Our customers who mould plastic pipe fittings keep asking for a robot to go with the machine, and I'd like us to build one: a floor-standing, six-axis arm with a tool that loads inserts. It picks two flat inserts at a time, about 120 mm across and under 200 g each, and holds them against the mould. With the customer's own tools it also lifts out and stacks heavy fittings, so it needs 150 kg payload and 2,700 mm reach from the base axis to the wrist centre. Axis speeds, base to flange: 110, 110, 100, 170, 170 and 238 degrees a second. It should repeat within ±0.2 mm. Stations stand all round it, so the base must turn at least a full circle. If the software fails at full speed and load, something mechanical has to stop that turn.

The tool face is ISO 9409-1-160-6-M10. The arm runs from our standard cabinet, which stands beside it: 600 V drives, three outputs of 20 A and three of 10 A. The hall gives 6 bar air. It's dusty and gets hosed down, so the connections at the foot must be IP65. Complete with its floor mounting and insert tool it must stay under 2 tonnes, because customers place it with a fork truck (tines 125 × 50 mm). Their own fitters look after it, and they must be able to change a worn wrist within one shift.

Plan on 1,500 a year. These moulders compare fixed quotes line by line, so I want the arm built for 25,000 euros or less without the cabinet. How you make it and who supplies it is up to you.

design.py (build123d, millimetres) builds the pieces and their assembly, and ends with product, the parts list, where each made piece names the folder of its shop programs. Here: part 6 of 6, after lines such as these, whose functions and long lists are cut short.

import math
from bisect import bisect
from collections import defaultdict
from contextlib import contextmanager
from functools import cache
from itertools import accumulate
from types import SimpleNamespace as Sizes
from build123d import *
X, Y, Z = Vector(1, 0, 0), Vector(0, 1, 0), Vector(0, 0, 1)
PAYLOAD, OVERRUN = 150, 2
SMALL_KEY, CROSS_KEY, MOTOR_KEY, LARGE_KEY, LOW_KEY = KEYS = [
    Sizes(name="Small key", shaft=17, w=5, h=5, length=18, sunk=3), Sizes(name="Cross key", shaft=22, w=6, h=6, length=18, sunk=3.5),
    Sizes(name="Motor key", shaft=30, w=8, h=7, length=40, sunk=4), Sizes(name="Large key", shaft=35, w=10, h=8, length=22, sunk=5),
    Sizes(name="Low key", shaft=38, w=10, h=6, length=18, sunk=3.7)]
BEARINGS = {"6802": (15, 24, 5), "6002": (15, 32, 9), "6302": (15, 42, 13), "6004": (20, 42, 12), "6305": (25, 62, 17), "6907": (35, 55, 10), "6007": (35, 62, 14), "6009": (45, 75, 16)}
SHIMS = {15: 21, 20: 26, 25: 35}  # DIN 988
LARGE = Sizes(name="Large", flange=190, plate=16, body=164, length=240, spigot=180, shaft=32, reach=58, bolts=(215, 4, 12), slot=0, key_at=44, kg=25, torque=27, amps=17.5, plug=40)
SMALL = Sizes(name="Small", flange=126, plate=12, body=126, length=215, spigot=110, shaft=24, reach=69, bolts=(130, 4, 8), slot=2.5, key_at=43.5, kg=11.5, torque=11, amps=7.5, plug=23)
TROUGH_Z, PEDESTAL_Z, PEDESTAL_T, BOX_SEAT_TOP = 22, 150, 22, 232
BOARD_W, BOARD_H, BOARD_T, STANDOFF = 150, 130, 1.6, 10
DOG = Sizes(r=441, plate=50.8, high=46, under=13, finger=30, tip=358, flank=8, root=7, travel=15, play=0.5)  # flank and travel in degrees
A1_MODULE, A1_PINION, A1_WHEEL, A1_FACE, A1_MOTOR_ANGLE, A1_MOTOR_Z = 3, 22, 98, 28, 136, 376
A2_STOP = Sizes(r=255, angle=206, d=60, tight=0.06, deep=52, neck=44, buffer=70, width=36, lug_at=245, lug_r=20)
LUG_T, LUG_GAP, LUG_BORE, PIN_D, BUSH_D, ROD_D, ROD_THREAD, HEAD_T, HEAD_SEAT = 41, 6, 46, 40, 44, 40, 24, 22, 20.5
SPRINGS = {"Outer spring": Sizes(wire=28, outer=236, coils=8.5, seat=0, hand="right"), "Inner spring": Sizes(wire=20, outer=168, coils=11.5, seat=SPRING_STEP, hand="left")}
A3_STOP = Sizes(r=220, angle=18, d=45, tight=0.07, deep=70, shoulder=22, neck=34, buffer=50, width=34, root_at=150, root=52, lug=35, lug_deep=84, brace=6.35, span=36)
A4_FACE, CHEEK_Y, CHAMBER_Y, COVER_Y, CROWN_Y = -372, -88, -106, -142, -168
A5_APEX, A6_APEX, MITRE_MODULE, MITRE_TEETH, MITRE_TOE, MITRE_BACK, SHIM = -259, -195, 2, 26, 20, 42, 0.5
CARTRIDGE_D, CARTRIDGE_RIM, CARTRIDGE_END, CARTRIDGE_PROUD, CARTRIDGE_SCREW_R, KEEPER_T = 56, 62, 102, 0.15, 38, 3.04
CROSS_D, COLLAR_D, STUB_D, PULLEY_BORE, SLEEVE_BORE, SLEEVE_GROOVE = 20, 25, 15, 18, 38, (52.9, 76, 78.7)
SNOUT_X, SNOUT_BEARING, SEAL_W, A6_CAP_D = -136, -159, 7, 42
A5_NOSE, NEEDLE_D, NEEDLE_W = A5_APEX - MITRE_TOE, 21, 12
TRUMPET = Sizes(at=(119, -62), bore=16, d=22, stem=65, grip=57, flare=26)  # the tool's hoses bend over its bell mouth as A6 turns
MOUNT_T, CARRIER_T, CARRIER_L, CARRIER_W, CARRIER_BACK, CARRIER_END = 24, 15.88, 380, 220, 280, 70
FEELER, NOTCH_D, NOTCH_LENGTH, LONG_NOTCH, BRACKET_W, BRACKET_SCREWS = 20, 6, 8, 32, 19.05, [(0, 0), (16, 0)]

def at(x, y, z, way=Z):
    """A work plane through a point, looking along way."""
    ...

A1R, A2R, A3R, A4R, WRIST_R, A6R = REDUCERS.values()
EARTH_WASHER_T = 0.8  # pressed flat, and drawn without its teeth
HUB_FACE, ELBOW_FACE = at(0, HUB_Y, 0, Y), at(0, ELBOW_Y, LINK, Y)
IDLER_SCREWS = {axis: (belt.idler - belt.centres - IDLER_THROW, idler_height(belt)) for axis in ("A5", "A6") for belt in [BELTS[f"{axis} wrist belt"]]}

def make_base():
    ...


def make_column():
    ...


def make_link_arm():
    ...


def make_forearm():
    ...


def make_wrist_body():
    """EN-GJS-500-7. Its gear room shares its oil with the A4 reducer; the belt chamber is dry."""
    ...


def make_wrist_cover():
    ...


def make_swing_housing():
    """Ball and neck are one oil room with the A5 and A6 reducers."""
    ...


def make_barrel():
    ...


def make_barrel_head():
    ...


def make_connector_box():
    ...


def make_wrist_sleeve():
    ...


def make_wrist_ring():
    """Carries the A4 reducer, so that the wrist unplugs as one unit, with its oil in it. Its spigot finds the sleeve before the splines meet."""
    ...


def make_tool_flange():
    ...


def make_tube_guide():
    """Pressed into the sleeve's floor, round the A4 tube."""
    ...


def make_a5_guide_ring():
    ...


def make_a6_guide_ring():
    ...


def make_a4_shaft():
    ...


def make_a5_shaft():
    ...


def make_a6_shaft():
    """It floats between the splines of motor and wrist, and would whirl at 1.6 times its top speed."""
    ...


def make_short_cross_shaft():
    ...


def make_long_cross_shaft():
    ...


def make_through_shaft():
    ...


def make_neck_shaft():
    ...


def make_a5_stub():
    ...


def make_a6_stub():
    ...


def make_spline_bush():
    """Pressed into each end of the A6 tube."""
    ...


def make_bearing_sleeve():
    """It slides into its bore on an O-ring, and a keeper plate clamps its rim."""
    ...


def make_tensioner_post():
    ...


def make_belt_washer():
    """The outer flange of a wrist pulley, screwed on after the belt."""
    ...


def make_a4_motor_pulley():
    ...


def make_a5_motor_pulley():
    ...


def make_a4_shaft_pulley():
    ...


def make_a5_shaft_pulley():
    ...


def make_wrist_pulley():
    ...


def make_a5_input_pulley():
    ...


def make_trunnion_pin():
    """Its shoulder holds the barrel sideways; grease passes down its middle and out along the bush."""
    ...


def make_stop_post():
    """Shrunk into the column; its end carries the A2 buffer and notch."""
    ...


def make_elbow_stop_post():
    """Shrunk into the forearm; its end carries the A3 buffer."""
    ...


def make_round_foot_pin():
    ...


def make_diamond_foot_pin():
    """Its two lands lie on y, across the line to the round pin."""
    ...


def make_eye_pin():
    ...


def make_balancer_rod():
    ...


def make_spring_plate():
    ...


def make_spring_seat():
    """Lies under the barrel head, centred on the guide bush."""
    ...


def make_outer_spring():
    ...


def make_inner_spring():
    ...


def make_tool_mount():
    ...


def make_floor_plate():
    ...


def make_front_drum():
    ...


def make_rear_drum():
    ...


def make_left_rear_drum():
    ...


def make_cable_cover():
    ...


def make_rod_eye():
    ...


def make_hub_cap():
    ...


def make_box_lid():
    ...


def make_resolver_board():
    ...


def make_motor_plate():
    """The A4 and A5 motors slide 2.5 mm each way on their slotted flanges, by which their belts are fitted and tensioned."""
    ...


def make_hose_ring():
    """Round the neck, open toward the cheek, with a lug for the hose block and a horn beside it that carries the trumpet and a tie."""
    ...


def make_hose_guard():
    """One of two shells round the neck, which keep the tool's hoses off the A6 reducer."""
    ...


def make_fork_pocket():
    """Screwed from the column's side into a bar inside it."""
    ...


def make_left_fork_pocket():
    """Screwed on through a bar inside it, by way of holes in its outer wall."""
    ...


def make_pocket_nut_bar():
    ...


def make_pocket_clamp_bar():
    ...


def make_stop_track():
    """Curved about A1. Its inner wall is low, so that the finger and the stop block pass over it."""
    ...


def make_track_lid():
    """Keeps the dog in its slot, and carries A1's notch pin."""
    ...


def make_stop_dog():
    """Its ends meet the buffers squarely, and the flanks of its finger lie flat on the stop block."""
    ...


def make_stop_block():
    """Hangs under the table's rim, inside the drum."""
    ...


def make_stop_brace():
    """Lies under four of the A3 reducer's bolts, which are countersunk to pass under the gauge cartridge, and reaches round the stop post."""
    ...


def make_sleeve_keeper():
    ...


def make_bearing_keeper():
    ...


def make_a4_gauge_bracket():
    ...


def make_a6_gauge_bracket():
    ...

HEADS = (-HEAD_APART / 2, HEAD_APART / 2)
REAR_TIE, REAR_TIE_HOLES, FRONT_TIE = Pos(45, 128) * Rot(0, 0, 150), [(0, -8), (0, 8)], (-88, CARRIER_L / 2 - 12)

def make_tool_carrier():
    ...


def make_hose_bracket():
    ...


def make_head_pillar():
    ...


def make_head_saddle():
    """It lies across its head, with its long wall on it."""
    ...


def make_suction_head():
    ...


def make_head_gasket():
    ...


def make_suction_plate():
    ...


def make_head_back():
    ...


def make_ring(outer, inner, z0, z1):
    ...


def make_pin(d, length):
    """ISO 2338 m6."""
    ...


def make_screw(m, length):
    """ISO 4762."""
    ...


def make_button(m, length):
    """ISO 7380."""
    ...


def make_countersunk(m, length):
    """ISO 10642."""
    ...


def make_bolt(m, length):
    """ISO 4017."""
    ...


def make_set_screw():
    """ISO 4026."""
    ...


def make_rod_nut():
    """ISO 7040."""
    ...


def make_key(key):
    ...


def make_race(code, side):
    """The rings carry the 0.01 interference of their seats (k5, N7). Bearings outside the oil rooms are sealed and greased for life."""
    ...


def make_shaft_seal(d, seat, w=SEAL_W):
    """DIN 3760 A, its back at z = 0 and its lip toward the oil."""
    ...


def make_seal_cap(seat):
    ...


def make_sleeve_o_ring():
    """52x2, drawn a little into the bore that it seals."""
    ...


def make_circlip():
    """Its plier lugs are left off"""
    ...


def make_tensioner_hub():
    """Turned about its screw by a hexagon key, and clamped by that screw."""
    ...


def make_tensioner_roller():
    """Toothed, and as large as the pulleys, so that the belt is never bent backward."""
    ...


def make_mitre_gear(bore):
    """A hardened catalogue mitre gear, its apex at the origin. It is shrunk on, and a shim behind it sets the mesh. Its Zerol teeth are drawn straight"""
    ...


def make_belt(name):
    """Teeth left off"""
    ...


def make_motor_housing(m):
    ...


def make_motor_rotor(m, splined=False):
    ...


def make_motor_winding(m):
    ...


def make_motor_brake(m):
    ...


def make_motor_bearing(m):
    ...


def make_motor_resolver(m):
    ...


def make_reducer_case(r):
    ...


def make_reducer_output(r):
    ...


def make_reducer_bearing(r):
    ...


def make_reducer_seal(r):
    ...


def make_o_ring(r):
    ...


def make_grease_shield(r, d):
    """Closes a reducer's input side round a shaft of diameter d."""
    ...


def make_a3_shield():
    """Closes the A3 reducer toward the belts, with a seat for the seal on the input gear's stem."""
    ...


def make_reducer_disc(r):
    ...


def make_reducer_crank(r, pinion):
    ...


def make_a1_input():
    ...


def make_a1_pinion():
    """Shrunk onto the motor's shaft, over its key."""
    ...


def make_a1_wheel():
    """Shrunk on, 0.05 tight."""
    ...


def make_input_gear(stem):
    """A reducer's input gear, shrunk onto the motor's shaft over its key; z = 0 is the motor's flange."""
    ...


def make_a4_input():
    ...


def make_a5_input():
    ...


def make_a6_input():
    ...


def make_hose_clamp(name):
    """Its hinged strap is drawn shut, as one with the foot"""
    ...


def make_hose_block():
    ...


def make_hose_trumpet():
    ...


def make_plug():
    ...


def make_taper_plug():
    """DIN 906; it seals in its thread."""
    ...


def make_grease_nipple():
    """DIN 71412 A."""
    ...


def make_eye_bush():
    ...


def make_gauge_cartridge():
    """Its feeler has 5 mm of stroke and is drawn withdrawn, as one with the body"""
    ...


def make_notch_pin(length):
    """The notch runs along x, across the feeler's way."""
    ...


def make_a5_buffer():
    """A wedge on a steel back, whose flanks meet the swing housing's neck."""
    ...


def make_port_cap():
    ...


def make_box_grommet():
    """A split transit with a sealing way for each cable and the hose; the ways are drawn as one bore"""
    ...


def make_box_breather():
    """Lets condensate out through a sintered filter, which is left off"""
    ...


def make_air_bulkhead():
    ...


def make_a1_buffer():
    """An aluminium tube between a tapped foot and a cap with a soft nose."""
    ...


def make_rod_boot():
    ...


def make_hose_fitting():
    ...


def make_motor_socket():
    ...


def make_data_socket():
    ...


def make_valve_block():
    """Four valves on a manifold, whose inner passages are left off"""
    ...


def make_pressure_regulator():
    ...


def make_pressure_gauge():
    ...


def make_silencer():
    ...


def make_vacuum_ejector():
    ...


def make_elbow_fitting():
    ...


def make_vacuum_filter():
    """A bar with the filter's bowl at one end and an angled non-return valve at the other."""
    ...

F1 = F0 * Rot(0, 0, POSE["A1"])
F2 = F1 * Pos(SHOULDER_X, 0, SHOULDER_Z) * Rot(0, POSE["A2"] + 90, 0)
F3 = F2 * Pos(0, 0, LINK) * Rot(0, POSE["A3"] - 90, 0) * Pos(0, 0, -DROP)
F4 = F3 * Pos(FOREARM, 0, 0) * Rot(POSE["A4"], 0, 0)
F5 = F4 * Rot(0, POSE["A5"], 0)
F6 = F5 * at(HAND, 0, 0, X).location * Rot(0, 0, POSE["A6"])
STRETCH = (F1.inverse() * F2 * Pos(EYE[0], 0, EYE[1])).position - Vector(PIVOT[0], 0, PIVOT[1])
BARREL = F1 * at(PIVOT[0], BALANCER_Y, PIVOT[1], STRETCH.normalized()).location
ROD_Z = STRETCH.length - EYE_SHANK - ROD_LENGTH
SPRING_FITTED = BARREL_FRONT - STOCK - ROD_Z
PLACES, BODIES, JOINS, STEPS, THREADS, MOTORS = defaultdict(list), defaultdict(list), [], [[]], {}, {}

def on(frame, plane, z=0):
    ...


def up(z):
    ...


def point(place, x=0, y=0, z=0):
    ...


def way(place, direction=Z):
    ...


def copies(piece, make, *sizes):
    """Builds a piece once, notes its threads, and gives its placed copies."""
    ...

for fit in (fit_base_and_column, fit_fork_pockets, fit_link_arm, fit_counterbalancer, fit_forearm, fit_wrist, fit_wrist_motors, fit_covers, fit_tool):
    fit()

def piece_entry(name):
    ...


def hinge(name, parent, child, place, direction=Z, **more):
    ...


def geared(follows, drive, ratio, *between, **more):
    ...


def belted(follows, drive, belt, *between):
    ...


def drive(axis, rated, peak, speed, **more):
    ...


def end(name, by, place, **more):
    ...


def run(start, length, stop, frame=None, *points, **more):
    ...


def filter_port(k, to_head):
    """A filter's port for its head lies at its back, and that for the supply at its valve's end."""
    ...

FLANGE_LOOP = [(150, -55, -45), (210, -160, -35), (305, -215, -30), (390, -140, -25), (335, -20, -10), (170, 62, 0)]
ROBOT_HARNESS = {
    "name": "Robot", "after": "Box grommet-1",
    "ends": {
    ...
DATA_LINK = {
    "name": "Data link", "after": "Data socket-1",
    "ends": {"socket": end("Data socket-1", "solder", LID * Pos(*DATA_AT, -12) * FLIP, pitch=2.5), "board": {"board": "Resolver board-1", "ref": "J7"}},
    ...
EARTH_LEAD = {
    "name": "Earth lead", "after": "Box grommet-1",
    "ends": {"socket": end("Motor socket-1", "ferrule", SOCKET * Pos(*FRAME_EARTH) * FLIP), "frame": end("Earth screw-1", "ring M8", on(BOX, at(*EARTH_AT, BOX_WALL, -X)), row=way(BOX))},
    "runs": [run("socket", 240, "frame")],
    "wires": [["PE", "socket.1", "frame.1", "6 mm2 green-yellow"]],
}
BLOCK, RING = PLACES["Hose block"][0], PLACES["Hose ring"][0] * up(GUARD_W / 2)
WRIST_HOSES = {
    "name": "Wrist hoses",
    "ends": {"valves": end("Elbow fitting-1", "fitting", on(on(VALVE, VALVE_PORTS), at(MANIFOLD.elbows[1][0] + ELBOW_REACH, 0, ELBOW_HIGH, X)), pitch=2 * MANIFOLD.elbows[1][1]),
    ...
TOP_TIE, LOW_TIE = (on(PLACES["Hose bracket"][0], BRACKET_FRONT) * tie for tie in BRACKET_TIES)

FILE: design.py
TOOL_HOSES = {
    "name": "Tool hoses",
    "ends": {"block": end("Hose block-1", "fitting", on(BLOCK, at(-19, 0, 24, -X)), pitch=12), **{f"filter {k}": filter_port(k, False) for k in (0, 1)}},
    "holds": {"trumpet": {"by": "Hose trumpet-1", "at": point(PLACES["Hose trumpet"][0], z=-TRUMPET.grip), "along": way(RING)},
              "rear": {"tie": "Tool carrier-1", "at": point(F6 * REAR_TIE, z=MOUNT_T - 9), "along": way(F6 * REAR_TIE, X)},
              "front": {"tie": "Tool carrier-1", "at": point(F6, FRONT_TIE[0], CARRIER_L / 2 + 9, MOUNT_T + CARRIER_T / 2), "along": way(F6, X)},
              **{name: {"tie": "Hose bracket-1", "at": point(tie, z=-10), "along": way(tie, X)} for name, tie in (("top", TOP_TIE), ("low", LOW_TIE))}},
    "runs": [
        run("block", 200, "trumpet", RING, (130, 0, -50), (140, -31, -105), (122, -64, -80)), run("trumpet", 910, "rear", F6, *FLANGE_LOOP, cover="ties"),
        run("rear", 160, "front", F6, (-20, 180, 14)), run("front", 354, "top", F6, (-132, 170, 40), (-142, 110, 62), (-146, 49, 72), (-150, -10, 50)),
        run("top", 140, "low", F6, (-152, -98, -42), cover="grey sleeve"), run("low", 148, "filter 0", F6, (-132, -208, 38)),
        run("low", 345, "filter 1", F6, (-142, -195, 50), (-100, -208, 68), (-66, -165, 66), (-64, -80, 64), (-88, -15, 55)),
    ],
    "cables": [{"kind": "blue PU hose 8x6", "d": 8, "from": "block", "to": f"filter {k}"} for k in (0, 1)],
}
HEAD_HOSES = [{
    "name": f"Head hose {k + 1}",
    "ends": {"filter": filter_port(k, True), "head": end(f"Hose fitting-{k + 1}", "fitting", PLACES["Hose fitting"][k] * up(18))},
    "runs": [run("filter", 420, "head", F6, (40, y, 58), (125, y, 66), (195, y, 130), (215, y, 200))],
    "cables": [{"kind": "black PU hose 8x6", "d": 8, "from": "filter", "to": "head"}],
} for k, y in enumerate(HEADS)]
HARNESSES = [ROBOT_HARNESS, DATA_LINK, EARTH_LEAD, WRIST_HOSES, TOOL_HOSES, *HEAD_HOSES]


if __name__ == "__main__":
    assembly = Compound(children=[
        *copies("Floor plate", make_floor_plate),  # Floor plate
        *copies("Round foot pin", make_round_foot_pin),  # Round foot pin
        *copies("Diamond foot pin", make_diamond_foot_pin),  # Diamond foot pin
        *copies("Column", make_column),  # Column
        *copies("A1 reducer case", make_reducer_case, A1R),  # A1 reducer case
        *copies("A1 reducer output", make_reducer_output, A1R),  # A1 reducer output
        *copies("A1 lip seal", make_reducer_seal, A1R),  # A1 lip seal
        *copies("A1 case seal", make_o_ring, A1R),  # A1 case seal
        *copies("A1 main bearing", make_reducer_bearing, A1R),  # A1 main bearing
        *copies("A1 cycloid disc", make_reducer_disc, A1R),  # A1 cycloid disc
        *copies("A1 reducer crank", make_reducer_crank, A1R, A1R.bore),  # A1 reducer crank
        *copies("A1 input shaft", make_a1_input),  # A1 input shaft
        *copies("Large key", make_key, LARGE_KEY),  # Large key
        *copies("A1 wheel", make_a1_wheel),  # A1 wheel
        *copies("Trunk clamp", make_hose_clamp, "Trunk clamp"),  # Trunk clamp
        *copies("Base", make_base),  # Base
        *copies("Stop track", make_stop_track),  # Stop track
        *copies("Pin 16x45", make_pin, 16, 45),  # Pin 16x45
        *copies("Stop dog", make_stop_dog),  # Stop dog
        *copies("Stop block", make_stop_block),  # Stop block
        *copies("Track lid", make_track_lid),  # Track lid
        *copies("A1 buffer", make_a1_buffer),  # A1 buffer
        *copies("Notch pin", make_notch_pin, NOTCH_LENGTH),  # Notch pin
        *copies("Long notch pin", make_notch_pin, LONG_NOTCH),  # Long notch pin
        *copies("Oil plug", make_plug),  # Oil plug
        *copies("Washer M24", make_ring, 44, 25, 0, 4),  # Washer M24
        *copies("Washer M8", make_ring, 16, 8.4, 0, 1.6),  # Washer M8
        *copies("Large motor housing", make_motor_housing, LARGE),  # Large motor housing
        *copies("Large motor rotor", make_motor_rotor, LARGE),  # Large motor rotor
        *copies("Large motor winding", make_motor_winding, LARGE),  # Large motor winding
        *copies("Large motor brake", make_motor_brake, LARGE),  # Large motor brake
        *copies("Large motor resolver", make_motor_resolver, LARGE),  # Large motor resolver
        *copies("Large motor bearing", make_motor_bearing, LARGE),  # Large motor bearing
        *copies("A1 pinion", make_a1_pinion),  # A1 pinion
        *copies("Set screw", make_set_screw),  # Set screw
        *copies("Screw plug", make_plug),  # Screw plug
        *copies("Hose clamp", make_hose_clamp, "Hose clamp"),  # Hose clamp
        *copies("A2 reducer case", make_reducer_case, A2R),  # A2 reducer case
        *copies("A2 reducer output", make_reducer_output, A2R),  # A2 reducer output
        *copies("A2 lip seal", make_reducer_seal, A2R),  # A2 lip seal
        *copies("A2 case seal", make_o_ring, A2R),  # A2 case seal
        *copies("A2 main bearing", make_reducer_bearing, A2R),  # A2 main bearing
        *copies("A2 cycloid disc", make_reducer_disc, A2R),  # A2 cycloid disc
        *copies("A2 reducer crank", make_reducer_crank, A2R, 48),  # A2 reducer crank
        *copies("A2 grease shield", make_grease_shield, A2R, 48),  # A2 grease shield
        *copies("A2 input gear", make_input_gear, 8),  # A2 input gear
        *copies("Stop post", make_stop_post),  # Stop post
        *copies("A2 buffer", make_ring, A2_STOP.buffer, A2_STOP.neck - 0.6, 0, A2_STOP.width),  # A2 buffer
        *copies("Pin 8x36", make_pin, 8, 36),  # Pin 8x36
        *copies("Link arm", make_link_arm),  # Link arm
        *copies("Hub cap", make_hub_cap),  # Hub cap
        *copies("Twin hose clamp", make_hose_clamp, "Twin hose clamp"),  # Twin hose clamp
        *copies("Port cap", make_port_cap),  # Port cap
        *copies("Barrel", make_barrel),  # Barrel
        *copies("Trunnion bush", make_ring, BUSH_D + 0.08, PIN_D + 0.02, 0, 20),  # Trunnion bush
        *copies("Balancer rod", make_balancer_rod),  # Balancer rod
        *copies("Spring plate", make_spring_plate),  # Spring plate
        *copies("Rod nut", make_rod_nut),  # Rod nut
        *copies("Inner spring", make_inner_spring),  # Inner spring
        *copies("Outer spring", make_outer_spring),  # Outer spring
        *copies("Spring seat", make_spring_seat),  # Spring seat
        *copies("Grease nipple", make_grease_nipple),  # Grease nipple
        *copies("Barrel head", make_barrel_head),  # Barrel head
        *copies("Guide bush", make_ring, BUSH_D + 0.08, ROD_D + 0.06, 0, 60),  # Guide bush
        *copies("Rod boot", make_rod_boot),  # Rod boot
        *copies("Rod eye", make_rod_eye),  # Rod eye
        *copies("Eye bush", make_eye_bush),  # Eye bush
        *copies("Trunnion pin", make_trunnion_pin),  # Trunnion pin
        *copies("Eye pin", make_eye_pin),  # Eye pin
        *copies("Fork pocket", make_fork_pocket),  # Fork pocket
        *copies("Left fork pocket", make_left_fork_pocket),  # Left fork pocket
        *copies("Pocket nut bar", make_pocket_nut_bar),  # Pocket nut bar
        *copies("Pocket clamp bar", make_pocket_clamp_bar),  # Pocket clamp bar
        *copies("Forearm", make_forearm),  # Forearm
        *copies("A3 reducer case", make_reducer_case, A3R),  # A3 reducer case
        *copies("A3 reducer output", make_reducer_output, A3R),  # A3 reducer output
        *copies("A3 lip seal", make_reducer_seal, A3R),  # A3 lip seal
        *copies("A3 case seal", make_o_ring, A3R),  # A3 case seal
        *copies("A3 main bearing", make_reducer_bearing, A3R),  # A3 main bearing
        *copies("A3 cycloid disc", make_reducer_disc, A3R),  # A3 cycloid disc
        *copies("A3 reducer crank", make_reducer_crank, A3R, 28),  # A3 reducer crank
        *copies("A3 grease shield", make_a3_shield),  # A3 grease shield
        *copies("Elbow stop post", make_elbow_stop_post),  # Elbow stop post
        *copies("Stop brace", make_stop_brace),  # Stop brace
        *copies("Stop buffer", make_ring, A3_STOP.buffer, A3_STOP.neck - 0.6, 0, A3_STOP.width),  # Stop buffer
        *copies("A3 input gear", make_input_gear, 128),  # A3 input gear
        *copies("A3 input seal", make_shaft_seal, 28, 40),  # A3 input seal
        *copies("Wrist sleeve", make_wrist_sleeve),  # Wrist sleeve
        *copies("Tube guide", make_tube_guide),  # Tube guide
        *copies("A5 guide ring", make_a5_guide_ring),  # A5 guide ring
        *copies("A6 guide ring", make_a6_guide_ring),  # A6 guide ring
        *copies("A4 shaft", make_a4_shaft),  # A4 shaft
        *copies("Bearing 6009 outer", make_race, "6009", "outer"),  # Bearing 6009 outer
        *copies("Bearing 6009 inner", make_race, "6009", "inner"),  # Bearing 6009 inner
        *copies("Bearing 6907 outer", make_race, "6907", "outer"),  # Bearing 6907 outer
        *copies("Bearing 6907 inner", make_race, "6907", "inner"),  # Bearing 6907 inner
        *copies("Bearing keeper", make_bearing_keeper),  # Bearing keeper
        *copies("Small key", make_key, SMALL_KEY),  # Small key
        *copies("Cross key", make_key, CROSS_KEY),  # Cross key
        *copies("Motor key", make_key, MOTOR_KEY),  # Motor key
        *copies("Low key", make_key, LOW_KEY),  # Low key
        *copies("A4 shaft pulley", make_a4_shaft_pulley),  # A4 shaft pulley
        *copies("Small twin clamp", make_hose_clamp, "Small twin clamp"),  # Small twin clamp
        *copies("Air clamp", make_hose_clamp, "Air clamp"),  # Air clamp
        *copies("Valve block", make_valve_block),  # Valve block
        *copies("Pressure regulator", make_pressure_regulator),  # Pressure regulator
        *copies("Pressure gauge", make_pressure_gauge),  # Pressure gauge
        *copies("Silencer", make_silencer),  # Silencer
        *copies("Vacuum ejector", make_vacuum_ejector),  # Vacuum ejector
        *copies("Elbow fitting", make_elbow_fitting),  # Elbow fitting
        *copies("Wrist body", make_wrist_body),  # Wrist body
        *copies("A5 stub", make_a5_stub),  # A5 stub
        *copies("A6 stub", make_a6_stub),  # A6 stub
        *copies("Spline bush", make_spline_bush),  # Spline bush
        *copies("Circlip", make_circlip),  # Circlip
        *copies("Sleeve keeper", make_sleeve_keeper),  # Sleeve keeper
        *copies("Sleeve O-ring", make_sleeve_o_ring),  # Sleeve O-ring
        *copies("Neck shaft", make_neck_shaft),  # Neck shaft
        *copies("Tensioner post", make_tensioner_post),  # Tensioner post
        *copies("Tensioner hub", make_tensioner_hub),  # Tensioner hub
        *copies("Tensioner roller", make_tensioner_roller),  # Tensioner roller
        *copies("A5 buffer", make_a5_buffer),  # A5 buffer
        *copies("Taper plug", make_taper_plug),  # Taper plug
        *copies("A4 gauge bracket", make_a4_gauge_bracket),  # A4 gauge bracket
        *copies("A6 gauge bracket", make_a6_gauge_bracket),  # A6 gauge bracket
        *copies("Bearing 6007 outer", make_race, "6007", "outer"),  # Bearing 6007 outer
        *copies("Bearing 6007 inner", make_race, "6007", "inner"),  # Bearing 6007 inner
        *copies("Bearing 6002 outer", make_race, "6002", "outer"),  # Bearing 6002 outer
        *copies("Bearing 6002 inner", make_race, "6002", "inner"),  # Bearing 6002 inner
        *copies("Bearing 6302 outer", make_race, "6302", "outer"),  # Bearing 6302 outer
        *copies("Bearing 6302 inner", make_race, "6302", "inner"),  # Bearing 6302 inner
        *copies("Shim 15", make_ring, SHIMS[15], 15.1, 0, SHIM),  # Shim 15
        *copies("Shim 20", make_ring, SHIMS[20], 20.1, 0, SHIM),  # Shim 20
        *copies("Shim 25", make_ring, SHIMS[25], 25.1, 0, SHIM),  # Shim 25
        *copies("Stub needle bearing", make_ring, NEEDLE_D + 0.05, STUB_D + 0.04, 0, NEEDLE_W),  # Stub needle bearing
        *copies("Seal 15x22", make_shaft_seal, 15, 22),  # Seal 15x22
        *copies("Seal 20x26", make_shaft_seal, 20, 26, 4),  # Seal 20x26
        *copies("Seal 25x38", make_shaft_seal, 25, 38),  # Seal 25x38
        *copies("Seal 40x62", make_shaft_seal, 40, 62),  # Seal 40x62
        *copies("Seal 45x62", make_shaft_seal, 45, 62),  # Seal 45x62
        *copies("Seal cap", make_seal_cap, BEARINGS["6002"][1]),  # Seal cap
        *copies("A6 seal cap", make_seal_cap, A6_CAP_D),  # A6 seal cap
        *copies("A6 shaft", make_a6_shaft),  # A6 shaft
        *copies("Mitre gear 15", make_mitre_gear, 15),  # Mitre gear 15
        *copies("Bearing 6802 outer", make_race, "6802", "outer"),  # Bearing 6802 outer
        *copies("Bearing 6802 inner", make_race, "6802", "inner"),  # Bearing 6802 inner
        *copies("A5 shaft", make_a5_shaft),  # A5 shaft
        *copies("Bearing 6305 outer", make_race, "6305", "outer"),  # Bearing 6305 outer
        *copies("Bearing 6305 inner", make_race, "6305", "inner"),  # Bearing 6305 inner
        *copies("Mitre gear 25", make_mitre_gear, 25),  # Mitre gear 25
        *copies("Wrist ring", make_wrist_ring),  # Wrist ring
        *copies("Pin 5x16", make_pin, 5, 16),  # Pin 5x16
        *copies("A4 reducer case", make_reducer_case, A4R),  # A4 reducer case
        *copies("A4 reducer output", make_reducer_output, A4R),  # A4 reducer output
        *copies("A4 lip seal", make_reducer_seal, A4R),  # A4 lip seal
        *copies("A4 case seal", make_o_ring, A4R),  # A4 case seal
        *copies("A4 main bearing", make_reducer_bearing, A4R),  # A4 main bearing
        *copies("A4 input seal", make_shaft_seal, A4R.bore, 55),  # A4 input seal
        *copies("Wrist reducer case", make_reducer_case, WRIST_R),  # Wrist reducer case
        *copies("Wrist reducer output", make_reducer_output, WRIST_R),  # Wrist reducer output
        *copies("Wrist lip seal", make_reducer_seal, WRIST_R),  # Wrist lip seal
        *copies("Wrist case seal", make_o_ring, WRIST_R),  # Wrist case seal
        *copies("Wrist main bearing", make_reducer_bearing, WRIST_R),  # Wrist main bearing
        *copies("A4 input shaft", make_a4_input),  # A4 input shaft
        *copies("Swing housing", make_swing_housing),  # Swing housing
        *copies("Through shaft", make_through_shaft),  # Through shaft
        *copies("Mitre gear 20", make_mitre_gear, 20),  # Mitre gear 20
        *copies("Bearing 6004 outer", make_race, "6004", "outer"),  # Bearing 6004 outer
        *copies("Bearing 6004 inner", make_race, "6004", "inner"),  # Bearing 6004 inner
        *copies("Short cross shaft", make_short_cross_shaft),  # Short cross shaft
        *copies("Bearing sleeve", make_bearing_sleeve),  # Bearing sleeve
        *copies("A6 reducer case", make_reducer_case, A6R),  # A6 reducer case
        *copies("A6 reducer output", make_reducer_output, A6R),  # A6 reducer output
        *copies("A6 lip seal", make_reducer_seal, A6R),  # A6 lip seal
        *copies("A6 case seal", make_o_ring, A6R),  # A6 case seal
        *copies("A6 main bearing", make_reducer_bearing, A6R),  # A6 main bearing
        *copies("A6 input shaft", make_a6_input),  # A6 input shaft
        *copies("Hose ring", make_hose_ring),  # Hose ring
        *copies("Hose guard", make_hose_guard),  # Hose guard
        *copies("Hose bracket", make_hose_bracket),  # Hose bracket
        *copies("Hose block", make_hose_block),  # Hose block
        *copies("Hose trumpet", make_hose_trumpet),  # Hose trumpet
        *copies("Tool flange", make_tool_flange),  # Tool flange
        *copies("A5 input shaft", make_a5_input),  # A5 input shaft
        *copies("A5 grease shield", make_ring, WRIST_R.out + 1, WRIST_R.bore + 7, WRIST_R.length - 1.5, WRIST_R.length),  # A5 grease shield
        *copies("Needle bearing", make_ring, 26.04, CROSS_D + 0.04, 0, 16),  # Needle bearing
        *copies("Long cross shaft", make_long_cross_shaft),  # Long cross shaft
        *copies("Wrist pulley", make_wrist_pulley),  # Wrist pulley
        *copies("Belt washer", make_belt_washer),  # Belt washer
        *copies("A5 wrist belt", make_belt, "A5 wrist belt"),  # A5 wrist belt
        *copies("A5 input pulley", make_a5_input_pulley),  # A5 input pulley
        *copies("A6 wrist belt", make_belt, "A6 wrist belt"),  # A6 wrist belt
        *copies("Wrist cover", make_wrist_cover),  # Wrist cover
        *copies("Motor belt", make_belt, "Motor belt"),  # Motor belt
        *copies("A5 shaft pulley", make_a5_shaft_pulley),  # A5 shaft pulley
        *copies("Motor plate", make_motor_plate),  # Motor plate
        *copies("Small motor housing", make_motor_housing, SMALL),  # Small motor housing
        *copies("Small motor rotor", make_motor_rotor, SMALL),  # Small motor rotor
        *copies("Small motor splined rotor", make_motor_rotor, SMALL, True),  # Small motor splined rotor
        *copies("Small motor winding", make_motor_winding, SMALL),  # Small motor winding
        *copies("Small motor brake", make_motor_brake, SMALL),  # Small motor brake
        *copies("Small motor resolver", make_motor_resolver, SMALL),  # Small motor resolver
        *copies("Small motor bearing", make_motor_bearing, SMALL),  # Small motor bearing
        *copies("A4 motor pulley", make_a4_motor_pulley),  # A4 motor pulley
        *copies("A5 motor pulley", make_a5_motor_pulley),  # A5 motor pulley
        *copies("Gauge cartridge", make_gauge_cartridge),  # Gauge cartridge
        *copies("Connector box", make_connector_box),  # Connector box
        *copies("Earth screw", make_screw, 8, 20),  # Earth screw
        *copies("Earth washer", make_ring, 15, 8.4, 0, EARTH_WASHER_T),  # Earth washer
        *copies("Box grommet", make_box_grommet),  # Box grommet
        *copies("Box breather", make_box_breather),  # Box breather
        *copies("Air bulkhead", make_air_bulkhead),  # Air bulkhead
        *copies("Box lid", make_box_lid),  # Box lid
        *copies("Standoff", make_ring, 4.2, 3, 0, STANDOFF),  # Standoff
        *copies("Resolver board", make_resolver_board),  # Resolver board
        *copies("Motor socket", make_motor_socket),  # Motor socket
        *copies("Data socket", make_data_socket),  # Data socket
        *copies("Front drum", make_front_drum),  # Front drum
        *copies("Rear drum", make_rear_drum),  # Rear drum
        *copies("Left rear drum", make_left_rear_drum),  # Left rear drum
        *copies("Cable cover", make_cable_cover),  # Cable cover
        *copies("Pin 10x24", make_pin, 10, 24),  # Pin 10x24
        *copies("Pin 10x45", make_pin, 10, 45),  # Pin 10x45
        *copies("Pin 8x20", make_pin, 8, 20),  # Pin 8x20
        *copies("Tool mount", make_tool_mount),  # Tool mount
        *copies("Tool carrier", make_tool_carrier),  # Tool carrier
        *copies("Head pillar", make_head_pillar),  # Head pillar
        *copies("Head saddle", make_head_saddle),  # Head saddle
        *copies("Suction head", make_suction_head),  # Suction head
        *copies("Head gasket", make_head_gasket),  # Head gasket
        *copies("Suction plate", make_suction_plate),  # Suction plate
        *copies("Head back", make_head_back),  # Head back
        *copies("Hose fitting", make_hose_fitting),  # Hose fitting
        *copies("Vacuum filter", make_vacuum_filter),  # Vacuum filter
        *copies("Bolt M24x55", make_bolt, 24, 55),  # Bolt M24x55
        *copies("Button M5x10", make_button, 5, 10),  # Button M5x10
        *copies("Button M6x12", make_button, 6, 12),  # Button M6x12
        *copies("Button M6x25", make_button, 6, 25),  # Button M6x25
        *copies("Countersunk M6x16", make_countersunk, 6, 16),  # Countersunk M6x16
        *copies("Countersunk M8x30", make_countersunk, 8, 30),  # Countersunk M8x30
        *copies("Countersunk M10x40", make_countersunk, 10, 40),  # Countersunk M10x40
        *copies("Screw M3x6", make_screw, 3, 6),  # Screw M3x6
        *copies("Screw M4x10", make_screw, 4, 10),  # Screw M4x10
        *copies("Screw M5x25", make_screw, 5, 25),  # Screw M5x25
        *copies("Screw M5x30", make_screw, 5, 30),  # Screw M5x30
        *copies("Screw M5x45", make_screw, 5, 45),  # Screw M5x45
        *copies("Screw M6x16", make_screw, 6, 16),  # Screw M6x16
        *copies("Screw M6x20", make_screw, 6, 20),  # Screw M6x20
        *copies("Screw M6x25", make_screw, 6, 25),  # Screw M6x25
        *copies("Screw M6x35", make_screw, 6, 35),  # Screw M6x35
        *copies("Screw M8x16", make_screw, 8, 16),  # Screw M8x16
        *copies("Screw M8x20", make_screw, 8, 20),  # Screw M8x20
        *copies("Screw M8x25", make_screw, 8, 25),  # Screw M8x25
        *copies("Screw M8x30", make_screw, 8, 30),  # Screw M8x30
        *copies("Screw M8x35", make_screw, 8, 35),  # Screw M8x35
        *copies("Screw M8x55", make_screw, 8, 55),  # Screw M8x55
        *copies("Screw M8x140", make_screw, 8, 140),  # Screw M8x140
        *copies("Screw M10x25", make_screw, 10, 25),  # Screw M10x25
        *copies("Screw M10x35", make_screw, 10, 35),  # Screw M10x35
        *copies("Screw M10x90", make_screw, 10, 90),  # Screw M10x90
        *copies("Screw M12x35", make_screw, 12, 35),  # Screw M12x35
        *copies("Screw M12x40", make_screw, 12, 40),  # Screw M12x40
        *copies("Screw M12x50", make_screw, 12, 50),  # Screw M12x50
        *copies("Screw M12x100", make_screw, 12, 100),  # Screw M12x100
        *copies("Screw M16x30", make_screw, 16, 30),  # Screw M16x30
        *copies("Screw M16x35", make_screw, 16, 35),  # Screw M16x35
        *copies("Screw M16x45", make_screw, 16, 45),  # Screw M16x45

        *copies("Screw M16x55", make_screw, 16, 55),  # Screw M16x55
        *copies("Screw M16x60", make_screw, 16, 60),  # Screw M16x60
    ])

    product = {
        "name": "Six-axis industrial robot, 150 kg, 2700 mm",
        "yearly": 1500,
        "pieces": {name: piece_entry(name) for name in PLACES},
        "bodies": dict(BODIES),
        "joins": JOINS,
        "joints": [
            hinge("A1", "base", "column", F1 * up(PEDESTAL_Z)),
            hinge("A2", "column", "link arm", on(F2, HUB_FACE)),
            hinge("A3", "link arm", "forearm", on(F2, ELBOW_FACE)),
            hinge("A4", "forearm", "wrist", F4 * Pos(A4_FACE, 0, 0), X),
            hinge("A5", "wrist", "swing", F4, Y),
            hinge("A6", "swing", "flange", F6),
            hinge("barrel", "column", "barrel", BARREL, Y),
            {**hinge("rod", "barrel", "rod", BARREL), "type": "slide", "range": [-9, 207]},
            hinge("A1 input", "column", "A1 input", F1 * up(PEDESTAL_Z)),
            *[hinge(f"{axis} rotor", body, f"{axis} rotor", MOTORS[axis].place)
              for axis, body in (("A1", "column"), ("A2", "column"), ("A3", "forearm"), ("A4", "forearm"), ("A5", "forearm"), ("A6", "wrist"))],
            hinge("A4 shaft", "forearm", "A4 shaft", F3, X),
            hinge("A5 shaft", "wrist", "A5 shaft", F4 * Pos(A4_FACE, 0, 0), X),
            hinge("A5 cross", "wrist", "A5 cross", F4 * Pos(A5_APEX, CHEEK_Y, 0), -Y),
            hinge("A6 cross", "wrist", "A6 cross", F4 * Pos(A6_APEX, CHEEK_Y, 0), -Y),
            hinge("A5 input", "wrist", "A5 input", F4 * Pos(0, CHEEK_Y, 0), -Y),
            hinge("A6 through", "swing", "A6 through", F5, -Y),
            hinge("A6 input", "swing", "A6 input", F5 * Pos(CARTRIDGE_END, 0, 0), X),
            *[hinge(f"{axis} idler", "wrist", f"{axis} idler", place) for axis, place in zip(IDLER_SCREWS, PLACES["Tensioner roller"])],
            {**hinge("stop dog", "base", "stop dog", PLACES["Stop dog"][0] * up(DOG.high / 2)), "range": [-DOG.travel, DOG.travel]},
        ],
        "loops": [{"between": ["rod", "link arm"], "at": point(BARREL, z=STRETCH.length), "axis": way(BARREL, Y)}],
        "springs": [{"copy": f"{name}-1", "from": ["rod", point(BARREL, z=ROD_Z + s.seat)], "to": ["barrel", point(BARREL, z=ROD_Z + SPRING_FITTED - s.seat)]} for name, s in SPRINGS.items()],
        "stops": [{"joint": "stop dog", "at": side * DOG.travel, "between": ["Stop dog-1", f"A1 buffer-{k}"]} for k, side in ((1, -1), (2, 1))],
        "followers": [{"joint": "stop dog", "between": ["Stop dog-1", "Stop block-1"], "pushed": True}],
        # Each train follows its own axis only. In the wrist, A4 also turns the A5 and A6 trains and A5 the A6 train, which the controller makes up for
        "couples": [
            geared("A1 input", "A1", A1R.ratio, "A1 input shaft-1", "A1 reducer output-1", unit=True),
            geared("A1 rotor", "A1 input", A1_WHEEL / A1_PINION, "A1 pinion-1", "A1 wheel-1"),
            geared("A2 rotor", "A2", A2R.ratio, "A2 input gear-1", "A2 reducer crank-1", unit=True),
            geared("A3 rotor", "A3", -A3R.ratio, "A3 input gear-1", "A3 reducer crank-1", unit=True),
            geared("A4 shaft", "A4", -A4R.ratio, "A4 input shaft-1", "A4 reducer output-1", unit=True),
            belted("A4 rotor", "A4 shaft", "Motor belt-1", "A4 motor pulley-1", "A4 shaft pulley-1"),
            geared("A5 input", "A5", -WRIST_R.ratio, "A5 input shaft-1", "A5 grease shield-1", unit=True),
            belted("A5 cross", "A5 input", "A5 wrist belt-1", "Wrist pulley-1", "A5 input pulley-1"),
            geared("A5 shaft", "A5 cross", 1, "Mitre gear 25-1", "Mitre gear 20-2"),
            belted("A5 rotor", "A5 shaft", "Motor belt-2", "A5 motor pulley-1", "A5 shaft pulley-1"),
            geared("A6 input", "A6", -A6R.ratio, "A6 input shaft-1", "A6 reducer output-1", unit=True),
            geared("A6 through", "A6 input", 1, "Mitre gear 15-2", "Mitre gear 20-1"),
            belted("A6 cross", "A6 through", "A6 wrist belt-1", "Wrist pulley-2", "Wrist pulley-3"),
            geared("A6 rotor", "A6 cross", 1, "Mitre gear 15-1", "Mitre gear 20-3"),
            *[belted(f"{axis} idler", f"{axis} cross", f"{axis} wrist belt-1", f"Tensioner roller-{k}", f"Wrist pulley-{k}") for k, axis in enumerate(IDLER_SCREWS, 1)],
        ],
        # Rated is the lesser of the reducer's torque and 0.8 of motor torque times ratio. The counterbalancer carries the rest of A2's load.
        # The A6 motor turns with both A4 and A5
        "drives": [drive("A1", 4700, 12000, 110), drive("A2", 5070, 13000, 110), drive("A3", 4900, 12000, 100),
                   drive("A4", 1000, 2400, 170), drive("A5", 1000, 2400, 170, **{"with": "A4"}), drive("A6", 650, 1500, 238, **{"with": "A4"})],
        "tools": [{"on": "Tool flange-1", "at": point(F6), "payload_kg": PAYLOAD}],
        "carries": [{"on": ["Tool flange-1"], "newtons": round(9.81 * PAYLOAD)}],
        "harnesses": HARNESSES,
        # Pairs of dowel holes are reamed to size through both pieces, screwed together
        "tolerances": {"together": [["Stop track", "Base"], ["Tool carrier", "Tool mount"]]},
        "order": STEPS[0],
        "stands": False,
        "mounted": ["Floor plate-1"],  # its four floor anchors are left off
        "spec": {"grams": 1245000 + 215000 + 27000 + 25000,
                 "volts": 600, "mates": [["Tool flange-1", "PCD 160"]]},
        "show": [
            {"move": {"A2": 22, "A3": 28, "A5": -50, "A6": 11}, "seconds": 1.1},
            {"move": {"A1": -60, "A2": -30, "A3": 40, "A5": -30}, "seconds": 1.1},
            {"move": {"A1": -110, "A2": 45, "A3": -20, "A4": 90, "A5": -130, "A6": -80}, "seconds": 1.4},
            {"move": {"A1": 78, "A2": -20, "A3": 45, "A4": 0, "A5": -25, "A6": 180}, "seconds": 2},
            {"move": {"A1": 0, "A2": 0, "A3": 0, "A5": 0, "A6": 0}, "seconds": 1.1},
        ],
    }
